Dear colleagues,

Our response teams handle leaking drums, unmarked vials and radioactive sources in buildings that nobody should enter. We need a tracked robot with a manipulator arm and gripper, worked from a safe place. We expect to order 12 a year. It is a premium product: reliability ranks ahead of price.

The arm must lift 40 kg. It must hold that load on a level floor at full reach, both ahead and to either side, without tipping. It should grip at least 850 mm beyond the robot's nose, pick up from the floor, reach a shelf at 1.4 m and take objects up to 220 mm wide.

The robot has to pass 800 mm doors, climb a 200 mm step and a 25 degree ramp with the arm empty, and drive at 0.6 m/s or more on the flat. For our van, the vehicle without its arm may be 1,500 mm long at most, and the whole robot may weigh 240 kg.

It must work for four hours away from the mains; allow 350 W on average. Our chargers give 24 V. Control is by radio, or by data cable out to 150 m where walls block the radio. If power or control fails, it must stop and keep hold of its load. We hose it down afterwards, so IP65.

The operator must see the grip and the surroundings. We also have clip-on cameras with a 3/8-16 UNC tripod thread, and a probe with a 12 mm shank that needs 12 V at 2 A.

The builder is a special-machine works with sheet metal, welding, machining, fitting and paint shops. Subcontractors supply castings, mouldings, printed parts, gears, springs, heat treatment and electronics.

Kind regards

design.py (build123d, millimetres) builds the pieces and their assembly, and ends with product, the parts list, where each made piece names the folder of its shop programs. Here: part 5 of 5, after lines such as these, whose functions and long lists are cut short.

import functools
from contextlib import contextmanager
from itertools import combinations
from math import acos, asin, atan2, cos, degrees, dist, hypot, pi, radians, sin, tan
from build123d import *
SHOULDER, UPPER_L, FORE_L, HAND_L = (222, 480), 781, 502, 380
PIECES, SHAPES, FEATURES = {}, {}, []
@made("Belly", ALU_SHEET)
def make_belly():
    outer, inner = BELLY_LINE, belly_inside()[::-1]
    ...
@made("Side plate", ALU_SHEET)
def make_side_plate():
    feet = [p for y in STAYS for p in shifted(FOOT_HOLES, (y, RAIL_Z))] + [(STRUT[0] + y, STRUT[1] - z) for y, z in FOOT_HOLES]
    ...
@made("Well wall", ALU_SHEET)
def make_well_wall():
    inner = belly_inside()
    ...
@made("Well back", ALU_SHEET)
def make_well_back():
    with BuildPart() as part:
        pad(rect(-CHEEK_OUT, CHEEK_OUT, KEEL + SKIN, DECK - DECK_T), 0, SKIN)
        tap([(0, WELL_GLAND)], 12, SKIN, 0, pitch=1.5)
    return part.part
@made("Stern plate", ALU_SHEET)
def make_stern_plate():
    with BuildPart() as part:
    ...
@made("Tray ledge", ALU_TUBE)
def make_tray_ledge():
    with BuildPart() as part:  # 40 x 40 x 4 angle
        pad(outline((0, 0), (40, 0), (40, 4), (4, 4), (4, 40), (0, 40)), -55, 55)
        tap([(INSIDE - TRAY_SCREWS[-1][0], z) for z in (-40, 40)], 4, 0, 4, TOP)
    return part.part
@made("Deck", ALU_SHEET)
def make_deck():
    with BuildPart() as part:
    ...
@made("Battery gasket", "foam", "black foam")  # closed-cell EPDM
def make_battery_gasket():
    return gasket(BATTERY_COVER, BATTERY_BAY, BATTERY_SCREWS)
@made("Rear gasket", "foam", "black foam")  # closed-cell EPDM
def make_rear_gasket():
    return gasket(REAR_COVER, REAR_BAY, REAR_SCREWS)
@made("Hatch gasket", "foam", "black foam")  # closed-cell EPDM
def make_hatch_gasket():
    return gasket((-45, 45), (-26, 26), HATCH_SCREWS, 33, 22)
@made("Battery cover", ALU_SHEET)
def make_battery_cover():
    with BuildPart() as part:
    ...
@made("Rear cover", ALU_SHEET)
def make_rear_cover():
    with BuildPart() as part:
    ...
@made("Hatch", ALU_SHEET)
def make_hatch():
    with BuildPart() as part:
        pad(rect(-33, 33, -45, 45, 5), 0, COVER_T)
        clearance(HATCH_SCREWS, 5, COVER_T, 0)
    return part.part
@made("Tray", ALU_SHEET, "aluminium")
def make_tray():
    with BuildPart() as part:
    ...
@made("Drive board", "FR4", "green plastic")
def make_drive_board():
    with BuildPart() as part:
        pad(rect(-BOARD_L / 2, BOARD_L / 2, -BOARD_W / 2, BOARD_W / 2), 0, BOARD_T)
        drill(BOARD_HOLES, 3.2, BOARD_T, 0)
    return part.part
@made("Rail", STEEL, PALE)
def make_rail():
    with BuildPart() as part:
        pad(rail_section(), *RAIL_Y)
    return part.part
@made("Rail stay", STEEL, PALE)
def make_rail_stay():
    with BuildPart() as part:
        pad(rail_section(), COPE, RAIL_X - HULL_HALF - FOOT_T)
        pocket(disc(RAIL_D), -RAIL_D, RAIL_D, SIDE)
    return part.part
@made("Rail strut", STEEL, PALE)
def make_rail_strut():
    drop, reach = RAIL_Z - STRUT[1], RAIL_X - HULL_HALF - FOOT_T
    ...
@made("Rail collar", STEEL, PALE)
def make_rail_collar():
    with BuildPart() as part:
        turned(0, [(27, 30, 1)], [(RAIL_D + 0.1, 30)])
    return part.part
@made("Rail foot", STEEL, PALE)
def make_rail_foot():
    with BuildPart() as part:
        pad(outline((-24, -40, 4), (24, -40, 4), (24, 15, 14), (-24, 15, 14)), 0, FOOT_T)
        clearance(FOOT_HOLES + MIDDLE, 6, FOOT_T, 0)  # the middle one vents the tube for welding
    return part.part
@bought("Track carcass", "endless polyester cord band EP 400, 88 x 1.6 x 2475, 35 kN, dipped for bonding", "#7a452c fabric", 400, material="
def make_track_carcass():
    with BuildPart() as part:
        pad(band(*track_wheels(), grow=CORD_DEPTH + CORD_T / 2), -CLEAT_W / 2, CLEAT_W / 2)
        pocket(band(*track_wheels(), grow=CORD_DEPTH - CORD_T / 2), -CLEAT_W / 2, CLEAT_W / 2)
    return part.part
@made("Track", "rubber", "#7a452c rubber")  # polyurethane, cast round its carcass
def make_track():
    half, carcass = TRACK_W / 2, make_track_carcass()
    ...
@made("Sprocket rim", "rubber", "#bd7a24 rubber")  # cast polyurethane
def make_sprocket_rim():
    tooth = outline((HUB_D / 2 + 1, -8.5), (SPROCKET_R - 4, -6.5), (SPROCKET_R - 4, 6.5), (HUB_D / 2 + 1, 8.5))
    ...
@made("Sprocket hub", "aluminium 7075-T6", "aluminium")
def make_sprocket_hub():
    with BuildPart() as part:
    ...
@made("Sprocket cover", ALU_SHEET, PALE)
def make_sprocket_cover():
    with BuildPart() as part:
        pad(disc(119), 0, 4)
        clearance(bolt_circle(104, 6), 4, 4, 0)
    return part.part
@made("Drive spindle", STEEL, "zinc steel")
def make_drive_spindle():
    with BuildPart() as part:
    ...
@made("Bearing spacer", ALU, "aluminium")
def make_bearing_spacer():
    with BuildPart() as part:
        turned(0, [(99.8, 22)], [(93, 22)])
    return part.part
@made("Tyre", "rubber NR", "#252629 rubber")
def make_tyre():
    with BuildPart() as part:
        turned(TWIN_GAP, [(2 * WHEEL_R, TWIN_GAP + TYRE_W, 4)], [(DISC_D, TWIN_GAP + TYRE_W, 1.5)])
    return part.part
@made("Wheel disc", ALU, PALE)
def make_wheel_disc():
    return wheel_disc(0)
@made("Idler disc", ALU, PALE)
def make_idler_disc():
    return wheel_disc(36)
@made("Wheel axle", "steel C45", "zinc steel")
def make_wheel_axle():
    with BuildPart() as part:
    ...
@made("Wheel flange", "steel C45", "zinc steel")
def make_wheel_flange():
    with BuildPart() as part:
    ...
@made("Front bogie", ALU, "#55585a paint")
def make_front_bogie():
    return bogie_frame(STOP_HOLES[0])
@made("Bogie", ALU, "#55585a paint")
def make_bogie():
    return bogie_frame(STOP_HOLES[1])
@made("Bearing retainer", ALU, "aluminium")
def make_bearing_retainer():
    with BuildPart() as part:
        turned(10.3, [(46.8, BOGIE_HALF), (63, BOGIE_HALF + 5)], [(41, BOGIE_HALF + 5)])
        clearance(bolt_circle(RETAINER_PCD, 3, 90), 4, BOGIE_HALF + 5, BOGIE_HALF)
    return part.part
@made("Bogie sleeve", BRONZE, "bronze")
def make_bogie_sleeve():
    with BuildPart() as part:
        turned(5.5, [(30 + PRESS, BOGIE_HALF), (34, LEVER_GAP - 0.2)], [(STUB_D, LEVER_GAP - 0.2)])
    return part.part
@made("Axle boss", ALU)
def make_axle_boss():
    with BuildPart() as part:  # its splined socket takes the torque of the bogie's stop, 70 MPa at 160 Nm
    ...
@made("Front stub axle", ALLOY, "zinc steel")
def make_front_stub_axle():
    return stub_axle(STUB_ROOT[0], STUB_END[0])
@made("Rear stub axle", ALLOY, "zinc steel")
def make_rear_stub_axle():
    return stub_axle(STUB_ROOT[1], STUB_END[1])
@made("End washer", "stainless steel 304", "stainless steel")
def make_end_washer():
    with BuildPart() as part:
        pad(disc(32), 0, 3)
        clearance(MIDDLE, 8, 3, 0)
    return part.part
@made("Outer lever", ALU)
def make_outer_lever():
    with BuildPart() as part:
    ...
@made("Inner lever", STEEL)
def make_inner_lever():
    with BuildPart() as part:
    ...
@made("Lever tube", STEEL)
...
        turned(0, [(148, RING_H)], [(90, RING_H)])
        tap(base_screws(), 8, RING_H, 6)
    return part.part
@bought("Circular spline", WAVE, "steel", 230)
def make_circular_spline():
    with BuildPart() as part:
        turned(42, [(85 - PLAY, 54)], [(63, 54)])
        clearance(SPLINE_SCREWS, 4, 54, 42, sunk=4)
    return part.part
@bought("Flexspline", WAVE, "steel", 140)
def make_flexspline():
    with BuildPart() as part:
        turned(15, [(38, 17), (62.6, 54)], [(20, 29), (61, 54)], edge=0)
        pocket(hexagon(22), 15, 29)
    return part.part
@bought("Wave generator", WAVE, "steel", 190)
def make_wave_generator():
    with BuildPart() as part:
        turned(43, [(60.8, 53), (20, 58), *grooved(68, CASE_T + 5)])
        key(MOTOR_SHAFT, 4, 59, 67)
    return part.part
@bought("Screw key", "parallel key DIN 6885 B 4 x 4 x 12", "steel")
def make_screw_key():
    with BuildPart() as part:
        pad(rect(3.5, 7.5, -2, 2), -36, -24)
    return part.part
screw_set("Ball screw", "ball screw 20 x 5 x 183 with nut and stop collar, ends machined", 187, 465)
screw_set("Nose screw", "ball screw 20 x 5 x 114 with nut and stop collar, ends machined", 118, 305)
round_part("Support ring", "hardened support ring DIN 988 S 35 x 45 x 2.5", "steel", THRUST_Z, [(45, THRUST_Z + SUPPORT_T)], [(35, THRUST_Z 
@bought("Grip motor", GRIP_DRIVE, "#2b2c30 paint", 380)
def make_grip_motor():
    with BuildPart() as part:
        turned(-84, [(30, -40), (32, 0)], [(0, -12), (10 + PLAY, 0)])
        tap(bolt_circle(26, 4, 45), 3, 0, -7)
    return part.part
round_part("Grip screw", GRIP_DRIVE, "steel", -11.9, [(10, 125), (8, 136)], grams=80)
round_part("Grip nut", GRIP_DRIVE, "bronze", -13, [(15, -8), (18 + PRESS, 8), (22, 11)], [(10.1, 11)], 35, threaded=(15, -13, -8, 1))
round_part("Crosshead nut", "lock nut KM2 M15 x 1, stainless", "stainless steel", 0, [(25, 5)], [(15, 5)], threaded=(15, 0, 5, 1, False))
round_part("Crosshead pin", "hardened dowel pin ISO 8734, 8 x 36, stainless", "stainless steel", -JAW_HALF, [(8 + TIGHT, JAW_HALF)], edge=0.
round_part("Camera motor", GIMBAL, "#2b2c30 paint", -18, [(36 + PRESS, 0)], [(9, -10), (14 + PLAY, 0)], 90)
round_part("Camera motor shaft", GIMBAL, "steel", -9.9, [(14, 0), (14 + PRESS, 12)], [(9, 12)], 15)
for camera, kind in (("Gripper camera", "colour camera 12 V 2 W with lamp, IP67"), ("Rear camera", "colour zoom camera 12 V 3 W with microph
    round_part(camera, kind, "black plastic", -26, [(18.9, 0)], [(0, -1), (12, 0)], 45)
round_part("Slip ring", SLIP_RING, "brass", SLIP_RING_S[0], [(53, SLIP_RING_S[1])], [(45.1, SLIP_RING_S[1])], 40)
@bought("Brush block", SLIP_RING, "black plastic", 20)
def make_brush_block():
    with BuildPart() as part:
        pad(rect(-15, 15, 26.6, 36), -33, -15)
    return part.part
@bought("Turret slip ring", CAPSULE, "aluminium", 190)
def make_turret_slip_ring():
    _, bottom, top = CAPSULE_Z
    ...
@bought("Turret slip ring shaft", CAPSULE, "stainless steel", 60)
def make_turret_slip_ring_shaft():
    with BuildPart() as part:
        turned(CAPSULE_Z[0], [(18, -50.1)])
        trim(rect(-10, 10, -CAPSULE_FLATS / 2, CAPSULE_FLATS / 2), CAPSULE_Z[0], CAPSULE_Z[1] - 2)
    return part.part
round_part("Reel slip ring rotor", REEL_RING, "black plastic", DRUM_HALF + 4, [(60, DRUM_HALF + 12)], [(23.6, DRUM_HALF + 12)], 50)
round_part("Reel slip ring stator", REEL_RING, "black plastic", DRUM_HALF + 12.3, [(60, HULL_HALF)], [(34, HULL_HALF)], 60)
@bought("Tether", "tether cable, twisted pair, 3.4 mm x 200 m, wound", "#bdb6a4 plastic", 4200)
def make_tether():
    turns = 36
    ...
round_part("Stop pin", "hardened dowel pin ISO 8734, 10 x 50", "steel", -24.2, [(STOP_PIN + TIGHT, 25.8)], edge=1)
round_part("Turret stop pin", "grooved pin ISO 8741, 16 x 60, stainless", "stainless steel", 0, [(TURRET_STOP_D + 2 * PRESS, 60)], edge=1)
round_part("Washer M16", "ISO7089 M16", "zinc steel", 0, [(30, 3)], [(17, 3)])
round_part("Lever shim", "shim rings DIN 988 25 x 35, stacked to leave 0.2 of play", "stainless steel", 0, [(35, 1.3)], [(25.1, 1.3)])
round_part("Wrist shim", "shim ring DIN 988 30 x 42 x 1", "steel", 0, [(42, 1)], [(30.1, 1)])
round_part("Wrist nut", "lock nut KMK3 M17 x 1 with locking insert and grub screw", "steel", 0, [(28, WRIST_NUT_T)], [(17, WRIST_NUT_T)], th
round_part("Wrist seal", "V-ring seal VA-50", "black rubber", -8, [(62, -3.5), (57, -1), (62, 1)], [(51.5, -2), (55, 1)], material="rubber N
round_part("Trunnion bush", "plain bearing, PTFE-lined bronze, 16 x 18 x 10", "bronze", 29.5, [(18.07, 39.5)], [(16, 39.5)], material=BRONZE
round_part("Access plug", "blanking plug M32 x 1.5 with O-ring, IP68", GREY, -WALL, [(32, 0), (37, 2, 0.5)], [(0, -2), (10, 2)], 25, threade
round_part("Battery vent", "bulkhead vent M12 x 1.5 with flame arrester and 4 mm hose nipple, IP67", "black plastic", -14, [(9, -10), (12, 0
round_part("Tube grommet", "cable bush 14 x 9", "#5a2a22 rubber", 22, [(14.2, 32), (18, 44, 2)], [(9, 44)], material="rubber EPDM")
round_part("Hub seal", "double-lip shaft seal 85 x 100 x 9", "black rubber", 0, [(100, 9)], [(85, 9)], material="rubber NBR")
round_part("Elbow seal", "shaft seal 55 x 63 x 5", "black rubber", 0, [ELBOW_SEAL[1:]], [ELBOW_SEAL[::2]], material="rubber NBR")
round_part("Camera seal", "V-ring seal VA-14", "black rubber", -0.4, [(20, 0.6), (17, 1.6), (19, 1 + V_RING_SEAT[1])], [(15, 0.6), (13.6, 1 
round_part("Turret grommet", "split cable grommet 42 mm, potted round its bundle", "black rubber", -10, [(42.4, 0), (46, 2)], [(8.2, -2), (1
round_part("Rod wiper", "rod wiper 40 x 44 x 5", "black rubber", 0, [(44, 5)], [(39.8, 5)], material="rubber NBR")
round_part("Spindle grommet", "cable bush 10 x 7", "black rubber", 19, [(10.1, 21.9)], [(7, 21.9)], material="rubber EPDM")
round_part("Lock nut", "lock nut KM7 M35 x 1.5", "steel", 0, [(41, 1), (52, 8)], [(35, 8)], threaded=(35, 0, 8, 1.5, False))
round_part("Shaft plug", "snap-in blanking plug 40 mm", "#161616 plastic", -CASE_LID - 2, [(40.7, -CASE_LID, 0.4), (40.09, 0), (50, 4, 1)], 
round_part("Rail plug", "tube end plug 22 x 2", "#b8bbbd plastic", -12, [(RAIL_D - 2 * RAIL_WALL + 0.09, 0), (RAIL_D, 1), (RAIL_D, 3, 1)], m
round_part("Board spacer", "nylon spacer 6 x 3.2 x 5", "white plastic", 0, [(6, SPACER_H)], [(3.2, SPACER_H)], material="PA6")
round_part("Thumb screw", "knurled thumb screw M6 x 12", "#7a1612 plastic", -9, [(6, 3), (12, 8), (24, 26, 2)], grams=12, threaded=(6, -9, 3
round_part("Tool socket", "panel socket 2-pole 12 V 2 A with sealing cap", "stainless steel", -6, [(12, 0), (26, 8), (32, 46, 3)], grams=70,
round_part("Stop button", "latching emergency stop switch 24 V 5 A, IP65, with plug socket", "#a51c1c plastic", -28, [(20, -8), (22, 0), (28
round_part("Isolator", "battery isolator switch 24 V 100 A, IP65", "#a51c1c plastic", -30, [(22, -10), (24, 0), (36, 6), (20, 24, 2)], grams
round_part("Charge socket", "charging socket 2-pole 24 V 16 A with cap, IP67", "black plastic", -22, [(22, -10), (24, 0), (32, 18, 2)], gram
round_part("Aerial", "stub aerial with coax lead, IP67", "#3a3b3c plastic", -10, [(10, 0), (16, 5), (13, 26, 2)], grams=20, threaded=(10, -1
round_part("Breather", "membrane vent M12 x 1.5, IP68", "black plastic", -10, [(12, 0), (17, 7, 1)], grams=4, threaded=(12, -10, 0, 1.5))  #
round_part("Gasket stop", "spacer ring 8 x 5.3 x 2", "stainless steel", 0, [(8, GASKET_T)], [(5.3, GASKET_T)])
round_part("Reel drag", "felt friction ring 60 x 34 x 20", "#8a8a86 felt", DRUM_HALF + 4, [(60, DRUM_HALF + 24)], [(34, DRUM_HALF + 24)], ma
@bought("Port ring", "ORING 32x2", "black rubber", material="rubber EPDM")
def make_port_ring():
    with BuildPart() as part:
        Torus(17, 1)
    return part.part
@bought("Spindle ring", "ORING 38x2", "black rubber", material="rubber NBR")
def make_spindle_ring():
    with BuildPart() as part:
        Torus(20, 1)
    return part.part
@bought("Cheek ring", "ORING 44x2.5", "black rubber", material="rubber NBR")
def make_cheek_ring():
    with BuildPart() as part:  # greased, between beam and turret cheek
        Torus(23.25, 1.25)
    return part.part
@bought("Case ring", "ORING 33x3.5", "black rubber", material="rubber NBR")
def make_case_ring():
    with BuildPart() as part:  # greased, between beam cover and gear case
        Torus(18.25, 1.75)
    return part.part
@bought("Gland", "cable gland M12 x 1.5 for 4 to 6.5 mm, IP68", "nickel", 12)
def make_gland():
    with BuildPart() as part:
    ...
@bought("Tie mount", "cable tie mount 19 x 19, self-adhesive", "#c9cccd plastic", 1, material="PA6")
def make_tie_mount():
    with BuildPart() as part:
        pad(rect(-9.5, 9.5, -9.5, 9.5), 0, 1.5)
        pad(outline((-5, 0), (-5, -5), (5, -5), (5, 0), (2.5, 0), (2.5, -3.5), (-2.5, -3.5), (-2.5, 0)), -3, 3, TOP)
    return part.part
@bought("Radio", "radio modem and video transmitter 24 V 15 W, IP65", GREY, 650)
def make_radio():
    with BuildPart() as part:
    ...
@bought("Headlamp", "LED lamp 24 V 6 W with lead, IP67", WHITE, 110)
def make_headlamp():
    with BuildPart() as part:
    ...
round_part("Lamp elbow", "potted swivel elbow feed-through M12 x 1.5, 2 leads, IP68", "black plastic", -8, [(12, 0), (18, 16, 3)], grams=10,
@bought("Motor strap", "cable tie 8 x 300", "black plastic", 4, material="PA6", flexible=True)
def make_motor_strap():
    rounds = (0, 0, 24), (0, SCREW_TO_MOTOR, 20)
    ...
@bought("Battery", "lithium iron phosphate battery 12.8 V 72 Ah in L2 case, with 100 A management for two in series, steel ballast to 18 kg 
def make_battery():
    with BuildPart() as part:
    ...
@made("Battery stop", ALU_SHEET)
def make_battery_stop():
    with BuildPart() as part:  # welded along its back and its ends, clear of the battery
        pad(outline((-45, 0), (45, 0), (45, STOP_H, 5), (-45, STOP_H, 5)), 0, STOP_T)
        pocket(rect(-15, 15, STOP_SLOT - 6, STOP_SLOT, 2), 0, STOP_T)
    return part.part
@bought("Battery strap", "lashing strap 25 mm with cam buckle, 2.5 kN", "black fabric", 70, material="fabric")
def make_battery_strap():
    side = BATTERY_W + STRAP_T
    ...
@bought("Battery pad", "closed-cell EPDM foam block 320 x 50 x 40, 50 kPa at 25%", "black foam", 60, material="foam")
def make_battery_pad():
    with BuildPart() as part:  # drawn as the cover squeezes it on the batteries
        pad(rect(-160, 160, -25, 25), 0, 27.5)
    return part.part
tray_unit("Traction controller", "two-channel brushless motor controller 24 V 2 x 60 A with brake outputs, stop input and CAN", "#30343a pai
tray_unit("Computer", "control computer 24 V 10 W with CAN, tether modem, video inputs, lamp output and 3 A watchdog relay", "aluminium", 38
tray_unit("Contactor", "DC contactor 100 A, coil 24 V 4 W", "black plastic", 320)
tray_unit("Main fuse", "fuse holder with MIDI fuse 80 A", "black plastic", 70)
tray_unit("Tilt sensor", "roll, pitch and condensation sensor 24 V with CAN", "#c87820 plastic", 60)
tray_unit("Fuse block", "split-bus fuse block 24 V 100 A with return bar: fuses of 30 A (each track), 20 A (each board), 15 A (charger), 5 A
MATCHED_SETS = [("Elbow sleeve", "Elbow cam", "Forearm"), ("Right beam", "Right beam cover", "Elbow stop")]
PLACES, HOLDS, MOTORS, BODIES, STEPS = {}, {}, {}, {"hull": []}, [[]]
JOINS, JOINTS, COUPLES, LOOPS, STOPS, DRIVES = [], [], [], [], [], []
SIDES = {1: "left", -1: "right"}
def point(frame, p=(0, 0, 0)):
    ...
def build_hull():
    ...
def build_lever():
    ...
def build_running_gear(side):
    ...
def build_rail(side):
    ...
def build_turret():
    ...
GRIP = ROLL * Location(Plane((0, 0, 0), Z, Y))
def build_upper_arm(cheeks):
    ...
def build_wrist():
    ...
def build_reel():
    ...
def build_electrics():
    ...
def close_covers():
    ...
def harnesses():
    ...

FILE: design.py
def copies(name):
    return [place * SHAPES[name]() for place in PLACES[name]]


if __name__ == "__main__":
    build_hull()
    build_lever()
    for side in SIDES:
        build_running_gear(side)
        build_rail(side)
    build_upper_arm(build_turret())
    build_wrist()
    build_electrics()
    build_reel()
    close_covers()
    assembly = Compound(children=[
        *copies("Belly"),  # Belly
        *copies("Well wall"),  # Well wall
        *copies("Well back"),  # Well back
        *copies("Side plate"),  # Side plate
        *copies("Stern plate"),  # Stern plate
        *copies("Tray ledge"),  # Tray ledge
        *copies("Axle boss"),  # Axle boss
        *copies("Battery stop"),  # Battery stop
        *copies("Deck"),  # Deck
        *copies("Tie mount"),  # Tie mount
        *copies("Gland"),  # Gland
        *copies("Lamp elbow"),  # Lamp elbow
        *copies("Headlamp"),  # Headlamp
        *copies("Button screw M4x10"),  # Button screw M4x10
        *copies("Actuator block"),  # Actuator block
        *copies("Trunnion bush"),  # Trunnion bush
        *copies("Nose screw"),  # Nose screw
        *copies("Nose screw nut"),  # Nose screw nut
        *copies("Bearing ZKLN1242 inner"),  # Bearing ZKLN1242 inner
        *copies("Bearing ZKLN1242 outer"),  # Bearing ZKLN1242 outer
        *copies("Support ring"),  # Support ring
        *copies("Screw key"),  # Screw key
        *copies("Actuator gear"),  # Actuator gear
        *copies("Thin nut M12"),  # Thin nut M12
        *copies("Lever motor"),  # Lever motor
        *copies("Lever motor shaft"),  # Lever motor shaft
        *copies("Cap screw M4x12"),  # Cap screw M4x12
        *copies("Circlip 12"),  # Circlip 12
        *copies("Actuator cover"),  # Actuator cover
        *copies("Cap screw M4x25"),  # Cap screw M4x25
        *copies("Nose rod"),  # Nose rod
        *copies("Eye bush 16"),  # Eye bush 16
        *copies("Nose tube"),  # Nose tube
        *copies("Tube keeper"),  # Tube keeper
        *copies("Cap screw M5x14"),  # Cap screw M5x14
        *copies("Rod wiper"),  # Rod wiper
        *copies("Motor strap"),  # Motor strap
        *copies("Trunnion pin"),  # Trunnion pin
        *copies("Access plug"),  # Access plug
        *copies("Lever tube"),  # Lever tube
        *copies("Lever crank"),  # Lever crank
        *copies("Inner lever"),  # Inner lever
        *copies("Lever tie"),  # Lever tie
        *copies("Bush 25x8"),  # Bush 25x8
        *copies("Lever shim"),  # Lever shim
        *copies("Crank pin"),  # Crank pin
        *copies("Front stub axle"),  # Front stub axle
        *copies("Cap screw M8x30"),  # Cap screw M8x30
        *copies("Front bogie"),  # Front bogie
        *copies("Bogie"),  # Bogie
        *copies("Bogie sleeve"),  # Bogie sleeve
        *copies("Bearing 3204 inner"),  # Bearing 3204 inner
        *copies("Bearing 3204 outer"),  # Bearing 3204 outer
        *copies("Bearing retainer"),  # Bearing retainer
        *copies("Button screw M4x12"),  # Button screw M4x12
        *copies("Wheel axle"),  # Wheel axle
        *copies("Wheel flange"),  # Wheel flange
        *copies("Wheel disc"),  # Wheel disc
        *copies("Tyre"),  # Tyre
        *copies("Button screw M5x12"),  # Button screw M5x12
        *copies("Stop pin"),  # Stop pin
        *copies("Rear stub axle"),  # Rear stub axle
        *copies("Top roller"),  # Top roller
        *copies("Outer lever"),  # Outer lever
        *copies("Button screw M8x20"),  # Button screw M8x20
        *copies("Washer M16"),  # Washer M16
        *copies("Hex screw M16x20"),  # Hex screw M16x20
        *copies("Idler hub"),  # Idler hub
        *copies("Distance tube"),  # Distance tube
        *copies("Bearing 6004 inner"),  # Bearing 6004 inner
        *copies("Bearing 6004 outer"),  # Bearing 6004 outer
        *copies("Idler axle"),  # Idler axle
        *copies("Idler disc"),  # Idler disc
        *copies("Idler spacer"),  # Idler spacer
        *copies("Set screw M6x40"),  # Set screw M6x40
        *copies("Thin nut M16"),  # Thin nut M16
        *copies("Dowel 8x16"),  # Dowel 8x16
        *copies("Drive spindle"),  # Drive spindle
        *copies("Traction motor"),  # Traction motor
        *copies("Traction motor shaft"),  # Traction motor shaft
        *copies("Cap screw M6x16"),  # Cap screw M6x16
        *copies("Sprocket hub"),  # Sprocket hub
        *copies("Sprocket rim"),  # Sprocket rim
        *copies("Bearing 6816 inner"),  # Bearing 6816 inner
        *copies("Bearing 6816 outer"),  # Bearing 6816 outer
        *copies("Bearing spacer"),  # Bearing spacer
        *copies("Hub seal"),  # Hub seal
        *copies("End washer"),  # End washer
        *copies("Button screw M8x16"),  # Button screw M8x16
        *copies("Sprocket cover"),  # Sprocket cover
        *copies("Track carcass"),  # Track carcass
        *copies("Track"),  # Track
        *copies("Rail"),  # Rail
        *copies("Rail stay"),  # Rail stay
        *copies("Rail strut"),  # Rail strut
        *copies("Rail collar"),  # Rail collar
        *copies("Rail foot"),  # Rail foot
        *copies("Rail plug"),  # Rail plug
        *copies("Button screw M6x14"),  # Button screw M6x14
        *copies("Turret quill"),  # Turret quill
        *copies("Turret slip ring"),  # Turret slip ring
        *copies("Turret slip ring shaft"),  # Turret slip ring shaft
        *copies("Button screw M3x8"),  # Button screw M3x8
        *copies("Turret motor bracket"),  # Turret motor bracket
        *copies("Bearing 6005 inner"),  # Bearing 6005 inner
        *copies("Bearing 6005 outer"),  # Bearing 6005 outer
        *copies("Turret motor"),  # Turret motor
        *copies("Turret motor shaft"),  # Turret motor shaft
        *copies("Cap screw M6x20"),  # Cap screw M6x20
        *copies("Dowel 8x18"),  # Dowel 8x18
        *copies("Button screw M6x20"),  # Button screw M6x20
        *copies("Turret pinion"),  # Turret pinion
        *copies("Turret stop pin"),  # Turret stop pin
        *copies("Battery"),  # Battery
        *copies("Plus clamp"),  # Plus clamp
        *copies("Minus clamp"),  # Minus clamp
        *copies("Battery strap"),  # Battery strap
        *copies("Battery pad"),  # Battery pad
        *copies("Slewing bearing outer"),  # Slewing bearing outer
        *copies("Slewing bearing inner"),  # Slewing bearing inner
        *copies("Cap screw M8x25"),  # Cap screw M8x25
        *copies("Turret base"),  # Turret base
        *copies("Turret dog"),  # Turret dog
        *copies("Left cheek"),  # Left cheek
        *copies("Right cheek"),  # Right cheek
        *copies("Button screw M8x25"),  # Button screw M8x25
        *copies("Turret grommet"),  # Turret grommet
        *copies("Cheek tie"),  # Cheek tie
        *copies("Ball screw"),  # Ball screw
        *copies("Ball screw nut"),  # Ball screw nut
        *copies("Shoulder motor"),  # Shoulder motor
        *copies("Shoulder motor shaft"),  # Shoulder motor shaft
        *copies("Shoulder rod"),  # Shoulder rod
        *copies("Eye bush 20"),  # Eye bush 20
        *copies("Shoulder tube"),  # Shoulder tube
        *copies("Right beam"),  # Right beam
        *copies("Bush 20x4"),  # Bush 20x4
        *copies("Wear plate"),  # Wear plate
        *copies("Cheek ring"),  # Cheek ring
        *copies("Elbow barrel"),  # Elbow barrel
        *copies("Bearing 3907 inner"),  # Bearing 3907 inner
        *copies("Bearing 3907 outer"),  # Bearing 3907 outer
        *copies("Cross tube"),  # Cross tube
        *copies("Tube grommet"),  # Tube grommet
        *copies("Cross bar"),  # Cross bar
        *copies("Countersunk screw M4x12"),  # Countersunk screw M4x12
        *copies("Shoulder shaft"),  # Shoulder shaft
        *copies("Left beam"),  # Left beam
        *copies("Pin sleeve"),  # Pin sleeve
        *copies("Shoulder pin"),  # Shoulder pin
        *copies("Elbow sleeve"),  # Elbow sleeve
        *copies("Lock nut"),  # Lock nut
        *copies("Bush 20x20"),  # Bush 20x20
        *copies("Upper chain"),  # Upper chain
        *copies("Right beam cover"),  # Right beam cover
        *copies("Bush 25x4"),  # Bush 25x4
        *copies("Case ring"),  # Case ring
        *copies("Elbow seal"),  # Elbow seal
        *copies("Button screw M3x4"),  # Button screw M3x4
        *copies("Button screw M6x40"),  # Button screw M6x40
        *copies("Tensioner cover"),  # Tensioner cover
        *copies("Button screw M4x20"),  # Button screw M4x20
        *copies("Side camera mount"),  # Side camera mount
        *copies("Button screw M8x35"),  # Button screw M8x35
        *copies("Dowel 10x24"),  # Dowel 10x24
        *copies("Elbow stop"),  # Elbow stop
        *copies("Countersunk screw M5x20"),  # Countersunk screw M5x20
        *copies("Dowel 6x20"),  # Dowel 6x20
        *copies("Elbow cam"),  # Elbow cam
        *copies("Forearm"),  # Forearm
        *copies("Forearm bumper"),  # Forearm bumper
        *copies("Forearm panel"),  # Forearm panel
        *copies("Cable entry"),  # Cable entry
        *copies("Wrist bearing housing"),  # Wrist bearing housing
        *copies("Button screw M4x16"),  # Button screw M4x16
        *copies("Bearing 32906 inner"),  # Bearing 32906 inner
        *copies("Bearing 32906 outer"),  # Bearing 32906 outer
        *copies("Wrist seal"),  # Wrist seal
        *copies("Elbow shaft"),  # Elbow shaft
        *copies("Wrist shaft"),  # Wrist shaft
        *copies("Forearm chain"),  # Forearm chain
        *copies("Wrist shim"),  # Wrist shim
        *copies("Elbow sprocket"),  # Elbow sprocket
        *copies("Beam cover"),  # Beam cover
        *copies("Camera mount"),  # Camera mount
        *copies("Dowel 8x60"),  # Dowel 8x60
        *copies("Gear case foot"),  # Gear case foot
        *copies("Gear case"),  # Gear case

        *copies("Elbow motor"),  # Elbow motor
        *copies("Elbow motor shaft"),  # Elbow motor shaft
        *copies("Cap screw M8x90"),  # Cap screw M8x90
        *copies("Flexspline"),  # Flexspline
        *copies("Wave generator"),  # Wave generator
        *copies("Circular spline"),  # Circular spline
        *copies("Cap screw M4x16"),  # Cap screw M4x16
        *copies("Reducer gear"),  # Reducer gear
        *copies("Motor gear"),  # Motor gear
        *copies("Gear case lid"),  # Gear case lid
        *copies("Bearing 6801 inner"),  # Bearing 6801 inner
        *copies("Bearing 6801 outer"),  # Bearing 6801 outer
        *copies("Wave bearing retainer"),  # Wave bearing retainer
        *copies("Button screw M3x6"),  # Button screw M3x6
        *copies("Button screw M3x16"),  # Button screw M3x16
        *copies("Set screw M4x4"),  # Set screw M4x4
        *copies("Shaft plug"),  # Shaft plug
        *copies("Wrist motor"),  # Wrist motor
        *copies("Wrist motor shaft"),  # Wrist motor shaft
        *copies("Wrist body"),  # Wrist body
        *copies("Bearing 6809 inner"),  # Bearing 6809 inner
        *copies("Bearing 6809 outer"),  # Bearing 6809 outer
        *copies("Roll spindle"),  # Roll spindle
        *copies("Spindle grommet"),  # Spindle grommet
        *copies("Slip ring"),  # Slip ring
        *copies("Brush block"),  # Brush block
        *copies("Tool socket"),  # Tool socket
        *copies("Roll plate"),  # Roll plate
        *copies("Roll motor"),  # Roll motor
        *copies("Roll motor shaft"),  # Roll motor shaft
        *copies("Countersunk screw M5x16"),  # Countersunk screw M5x16
        *copies("Roll gear"),  # Roll gear
        *copies("Cap screw M5x25"),  # Cap screw M5x25
        *copies("Roll pinion"),  # Roll pinion
        *copies("Roll gear cover"),  # Roll gear cover
        *copies("Cap screw M4x35"),  # Cap screw M4x35
        *copies("Spindle ring"),  # Spindle ring
        *copies("Gripper head"),  # Gripper head
        *copies("Grip motor"),  # Grip motor
        *copies("Grip screw"),  # Grip screw
        *copies("Cap screw M3x16"),  # Cap screw M3x16
        *copies("Cap screw M5x16"),  # Cap screw M5x16
        *copies("Crosshead"),  # Crosshead
        *copies("Grip nut"),  # Grip nut
        *copies("Crosshead nut"),  # Crosshead nut
        *copies("Slide block"),  # Slide block
        *copies("Crosshead pin"),  # Crosshead pin
        *copies("Gripper nose"),  # Gripper nose
        *copies("Bush 8x10"),  # Bush 8x10
        *copies("Gripper plate"),  # Gripper plate
        *copies("Tool clamp"),  # Tool clamp
        *copies("Cap screw M3x25"),  # Cap screw M3x25
        *copies("Thumb screw"),  # Thumb screw
        *copies("Finger"),  # Finger
        *copies("Jaw pad"),  # Jaw pad
        *copies("Jaw ledge"),  # Jaw ledge
        *copies("Inner link"),  # Inner link
        *copies("Jaw pin 8x40"),  # Jaw pin 8x40
        *copies("Circlip 8"),  # Circlip 8
        *copies("Outer link"),  # Outer link
        *copies("Button screw M6x16"),  # Button screw M6x16
        *copies("Button screw M5x16"),  # Button screw M5x16
        *copies("Jaw pin 8x57"),  # Jaw pin 8x57
        *copies("Camera wedge"),  # Camera wedge
        *copies("Camera housing"),  # Camera housing
        *copies("Cap screw M3x50"),  # Cap screw M3x50
        *copies("Gripper camera"),  # Gripper camera
        *copies("Wrist nut"),  # Wrist nut
        *copies("Tray"),  # Tray
        *copies("Traction controller"),  # Traction controller
        *copies("Button screw M4x8"),  # Button screw M4x8
        *copies("Computer"),  # Computer
        *copies("Contactor"),  # Contactor
        *copies("Main fuse"),  # Main fuse
        *copies("Tilt sensor"),  # Tilt sensor
        *copies("Fuse block"),  # Fuse block
        *copies("Board spacer"),  # Board spacer
        *copies("Drive board"),  # Drive board
        *copies("Button screw M3x12"),  # Button screw M3x12
        *copies("Breather"),  # Breather
        *copies("Panel nut M12"),  # Panel nut M12
        *copies("Battery vent"),  # Battery vent
        *copies("Isolator"),  # Isolator
        *copies("Panel nut M24"),  # Panel nut M24
        *copies("Charge socket"),  # Charge socket
        *copies("Reel cheek"),  # Reel cheek
        *copies("Bearing 6804 inner"),  # Bearing 6804 inner
        *copies("Bearing 6804 outer"),  # Bearing 6804 outer
        *copies("Reel slip ring stator"),  # Reel slip ring stator
        *copies("Reel core"),  # Reel core
        *copies("Reel flange"),  # Reel flange
        *copies("Tether"),  # Tether
        *copies("Reel slip ring rotor"),  # Reel slip ring rotor
        *copies("Reel drag"),  # Reel drag
        *copies("Reel rod"),  # Reel rod
        *copies("Reel cap"),  # Reel cap
        *copies("Button screw M8x10"),  # Button screw M8x10
        *copies("Button screw M6x10"),  # Button screw M6x10
        *copies("Rear gasket"),  # Rear gasket
        *copies("Gasket stop"),  # Gasket stop
        *copies("Rear cover"),  # Rear cover
        *copies("Port ring"),  # Port ring
        *copies("Radio"),  # Radio
        *copies("Button screw M5x10"),  # Button screw M5x10
        *copies("Stop button"),  # Stop button
        *copies("Panel nut M22"),  # Panel nut M22
        *copies("Camera post"),  # Camera post
        *copies("Camera motor"),  # Camera motor
        *copies("Camera motor shaft"),  # Camera motor shaft
        *copies("Camera seal"),  # Camera seal
        *copies("Camera yoke"),  # Camera yoke
        *copies("Dowel 3x10"),  # Dowel 3x10
        *copies("Camera drum"),  # Camera drum
        *copies("Rear camera"),  # Rear camera
        *copies("Battery gasket"),  # Battery gasket
        *copies("Battery cover"),  # Battery cover
        *copies("Aerial"),  # Aerial
        *copies("Panel nut M10"),  # Panel nut M10
        *copies("Hatch gasket"),  # Hatch gasket
        *copies("Hatch"),  # Hatch
        *copies("Yoke lid"),  # Yoke lid
        *copies("Drum lid"),  # Drum lid
        *copies("Hood gasket"),  # Hood gasket
        *copies("Board hood"),  # Board hood
        *copies("Cap screw M3x30"),  # Cap screw M3x30
        *copies("Forearm cover"),  # Forearm cover
        *copies("Button screw M3x10"),  # Button screw M3x10
        *copies("Elbow cap"),  # Elbow cap
        *copies("Wrist cap"),  # Wrist cap
        *copies("Wrist lid"),  # Wrist lid
    ])
    product = {
        "name": "MRK-27 tracked manipulator robot",
        "yearly": 12,
        "pieces": {name: PIECES[name] for name in PLACES},
        "bodies": BODIES, "joins": JOINS, "joints": JOINTS, "stops": STOPS, "loops": LOOPS, "couples": COUPLES, "drives": DRIVES,
        # With 40 kg at full reach ahead, the centre of mass lies 38 behind the front road wheels: the robot tips on 8 degrees, or on 39 with the idlers down.
        # Sideways it tips on 9; astern it sits on its sprockets. From the shoulder's current and the tilt sensor, the computer stops arm and tracks 5 degrees short of tipping, except to back away, and holds the tracks to 0.1 m/s while a load is held out.
        "tools": [{"on": "Gripper nose-1", "at": point(GRIP, (HAND_L - 60, 0, 0)), "payload_kg": 40}],
        "tolerances": {"together": [list(pair) for matched in MATCHED_SETS for pair in combinations(matched, 2)]},
        "harnesses": harnesses(),
        "order": STEPS[0],
        "show": [{"move": {"left sprocket": 180, "right sprocket": 180, "lever": 3, "jaws": 45, "pan": 40}, "seconds": 1.2},
                 {"move": {"shoulder": -38, "elbow": 75, "wrist": -105, "tilt": 20}, "seconds": 1.5},
                 {"move": {"jaws": -3}, "seconds": 0.6},
                 {"move": {"shoulder": 5, "elbow": 90, "wrist": -150, "turret": 60, "roll": 90, "pan": -40}, "seconds": 1.7},
                 {"move": {"shoulder": 0, "elbow": 0, "wrist": 0, "turret": 0, "roll": 0, "jaws": 0, "lever": 0, "pan": 0, "tilt": 0}, "seconds": 1.5}],
        "spec": {"grams": 210000, "volts": 24, "watts": 350, "ip": 65, "run_hours": 4},  # the cable ports of hood, wrist and cameras are stopped with sealant after wiring
    }
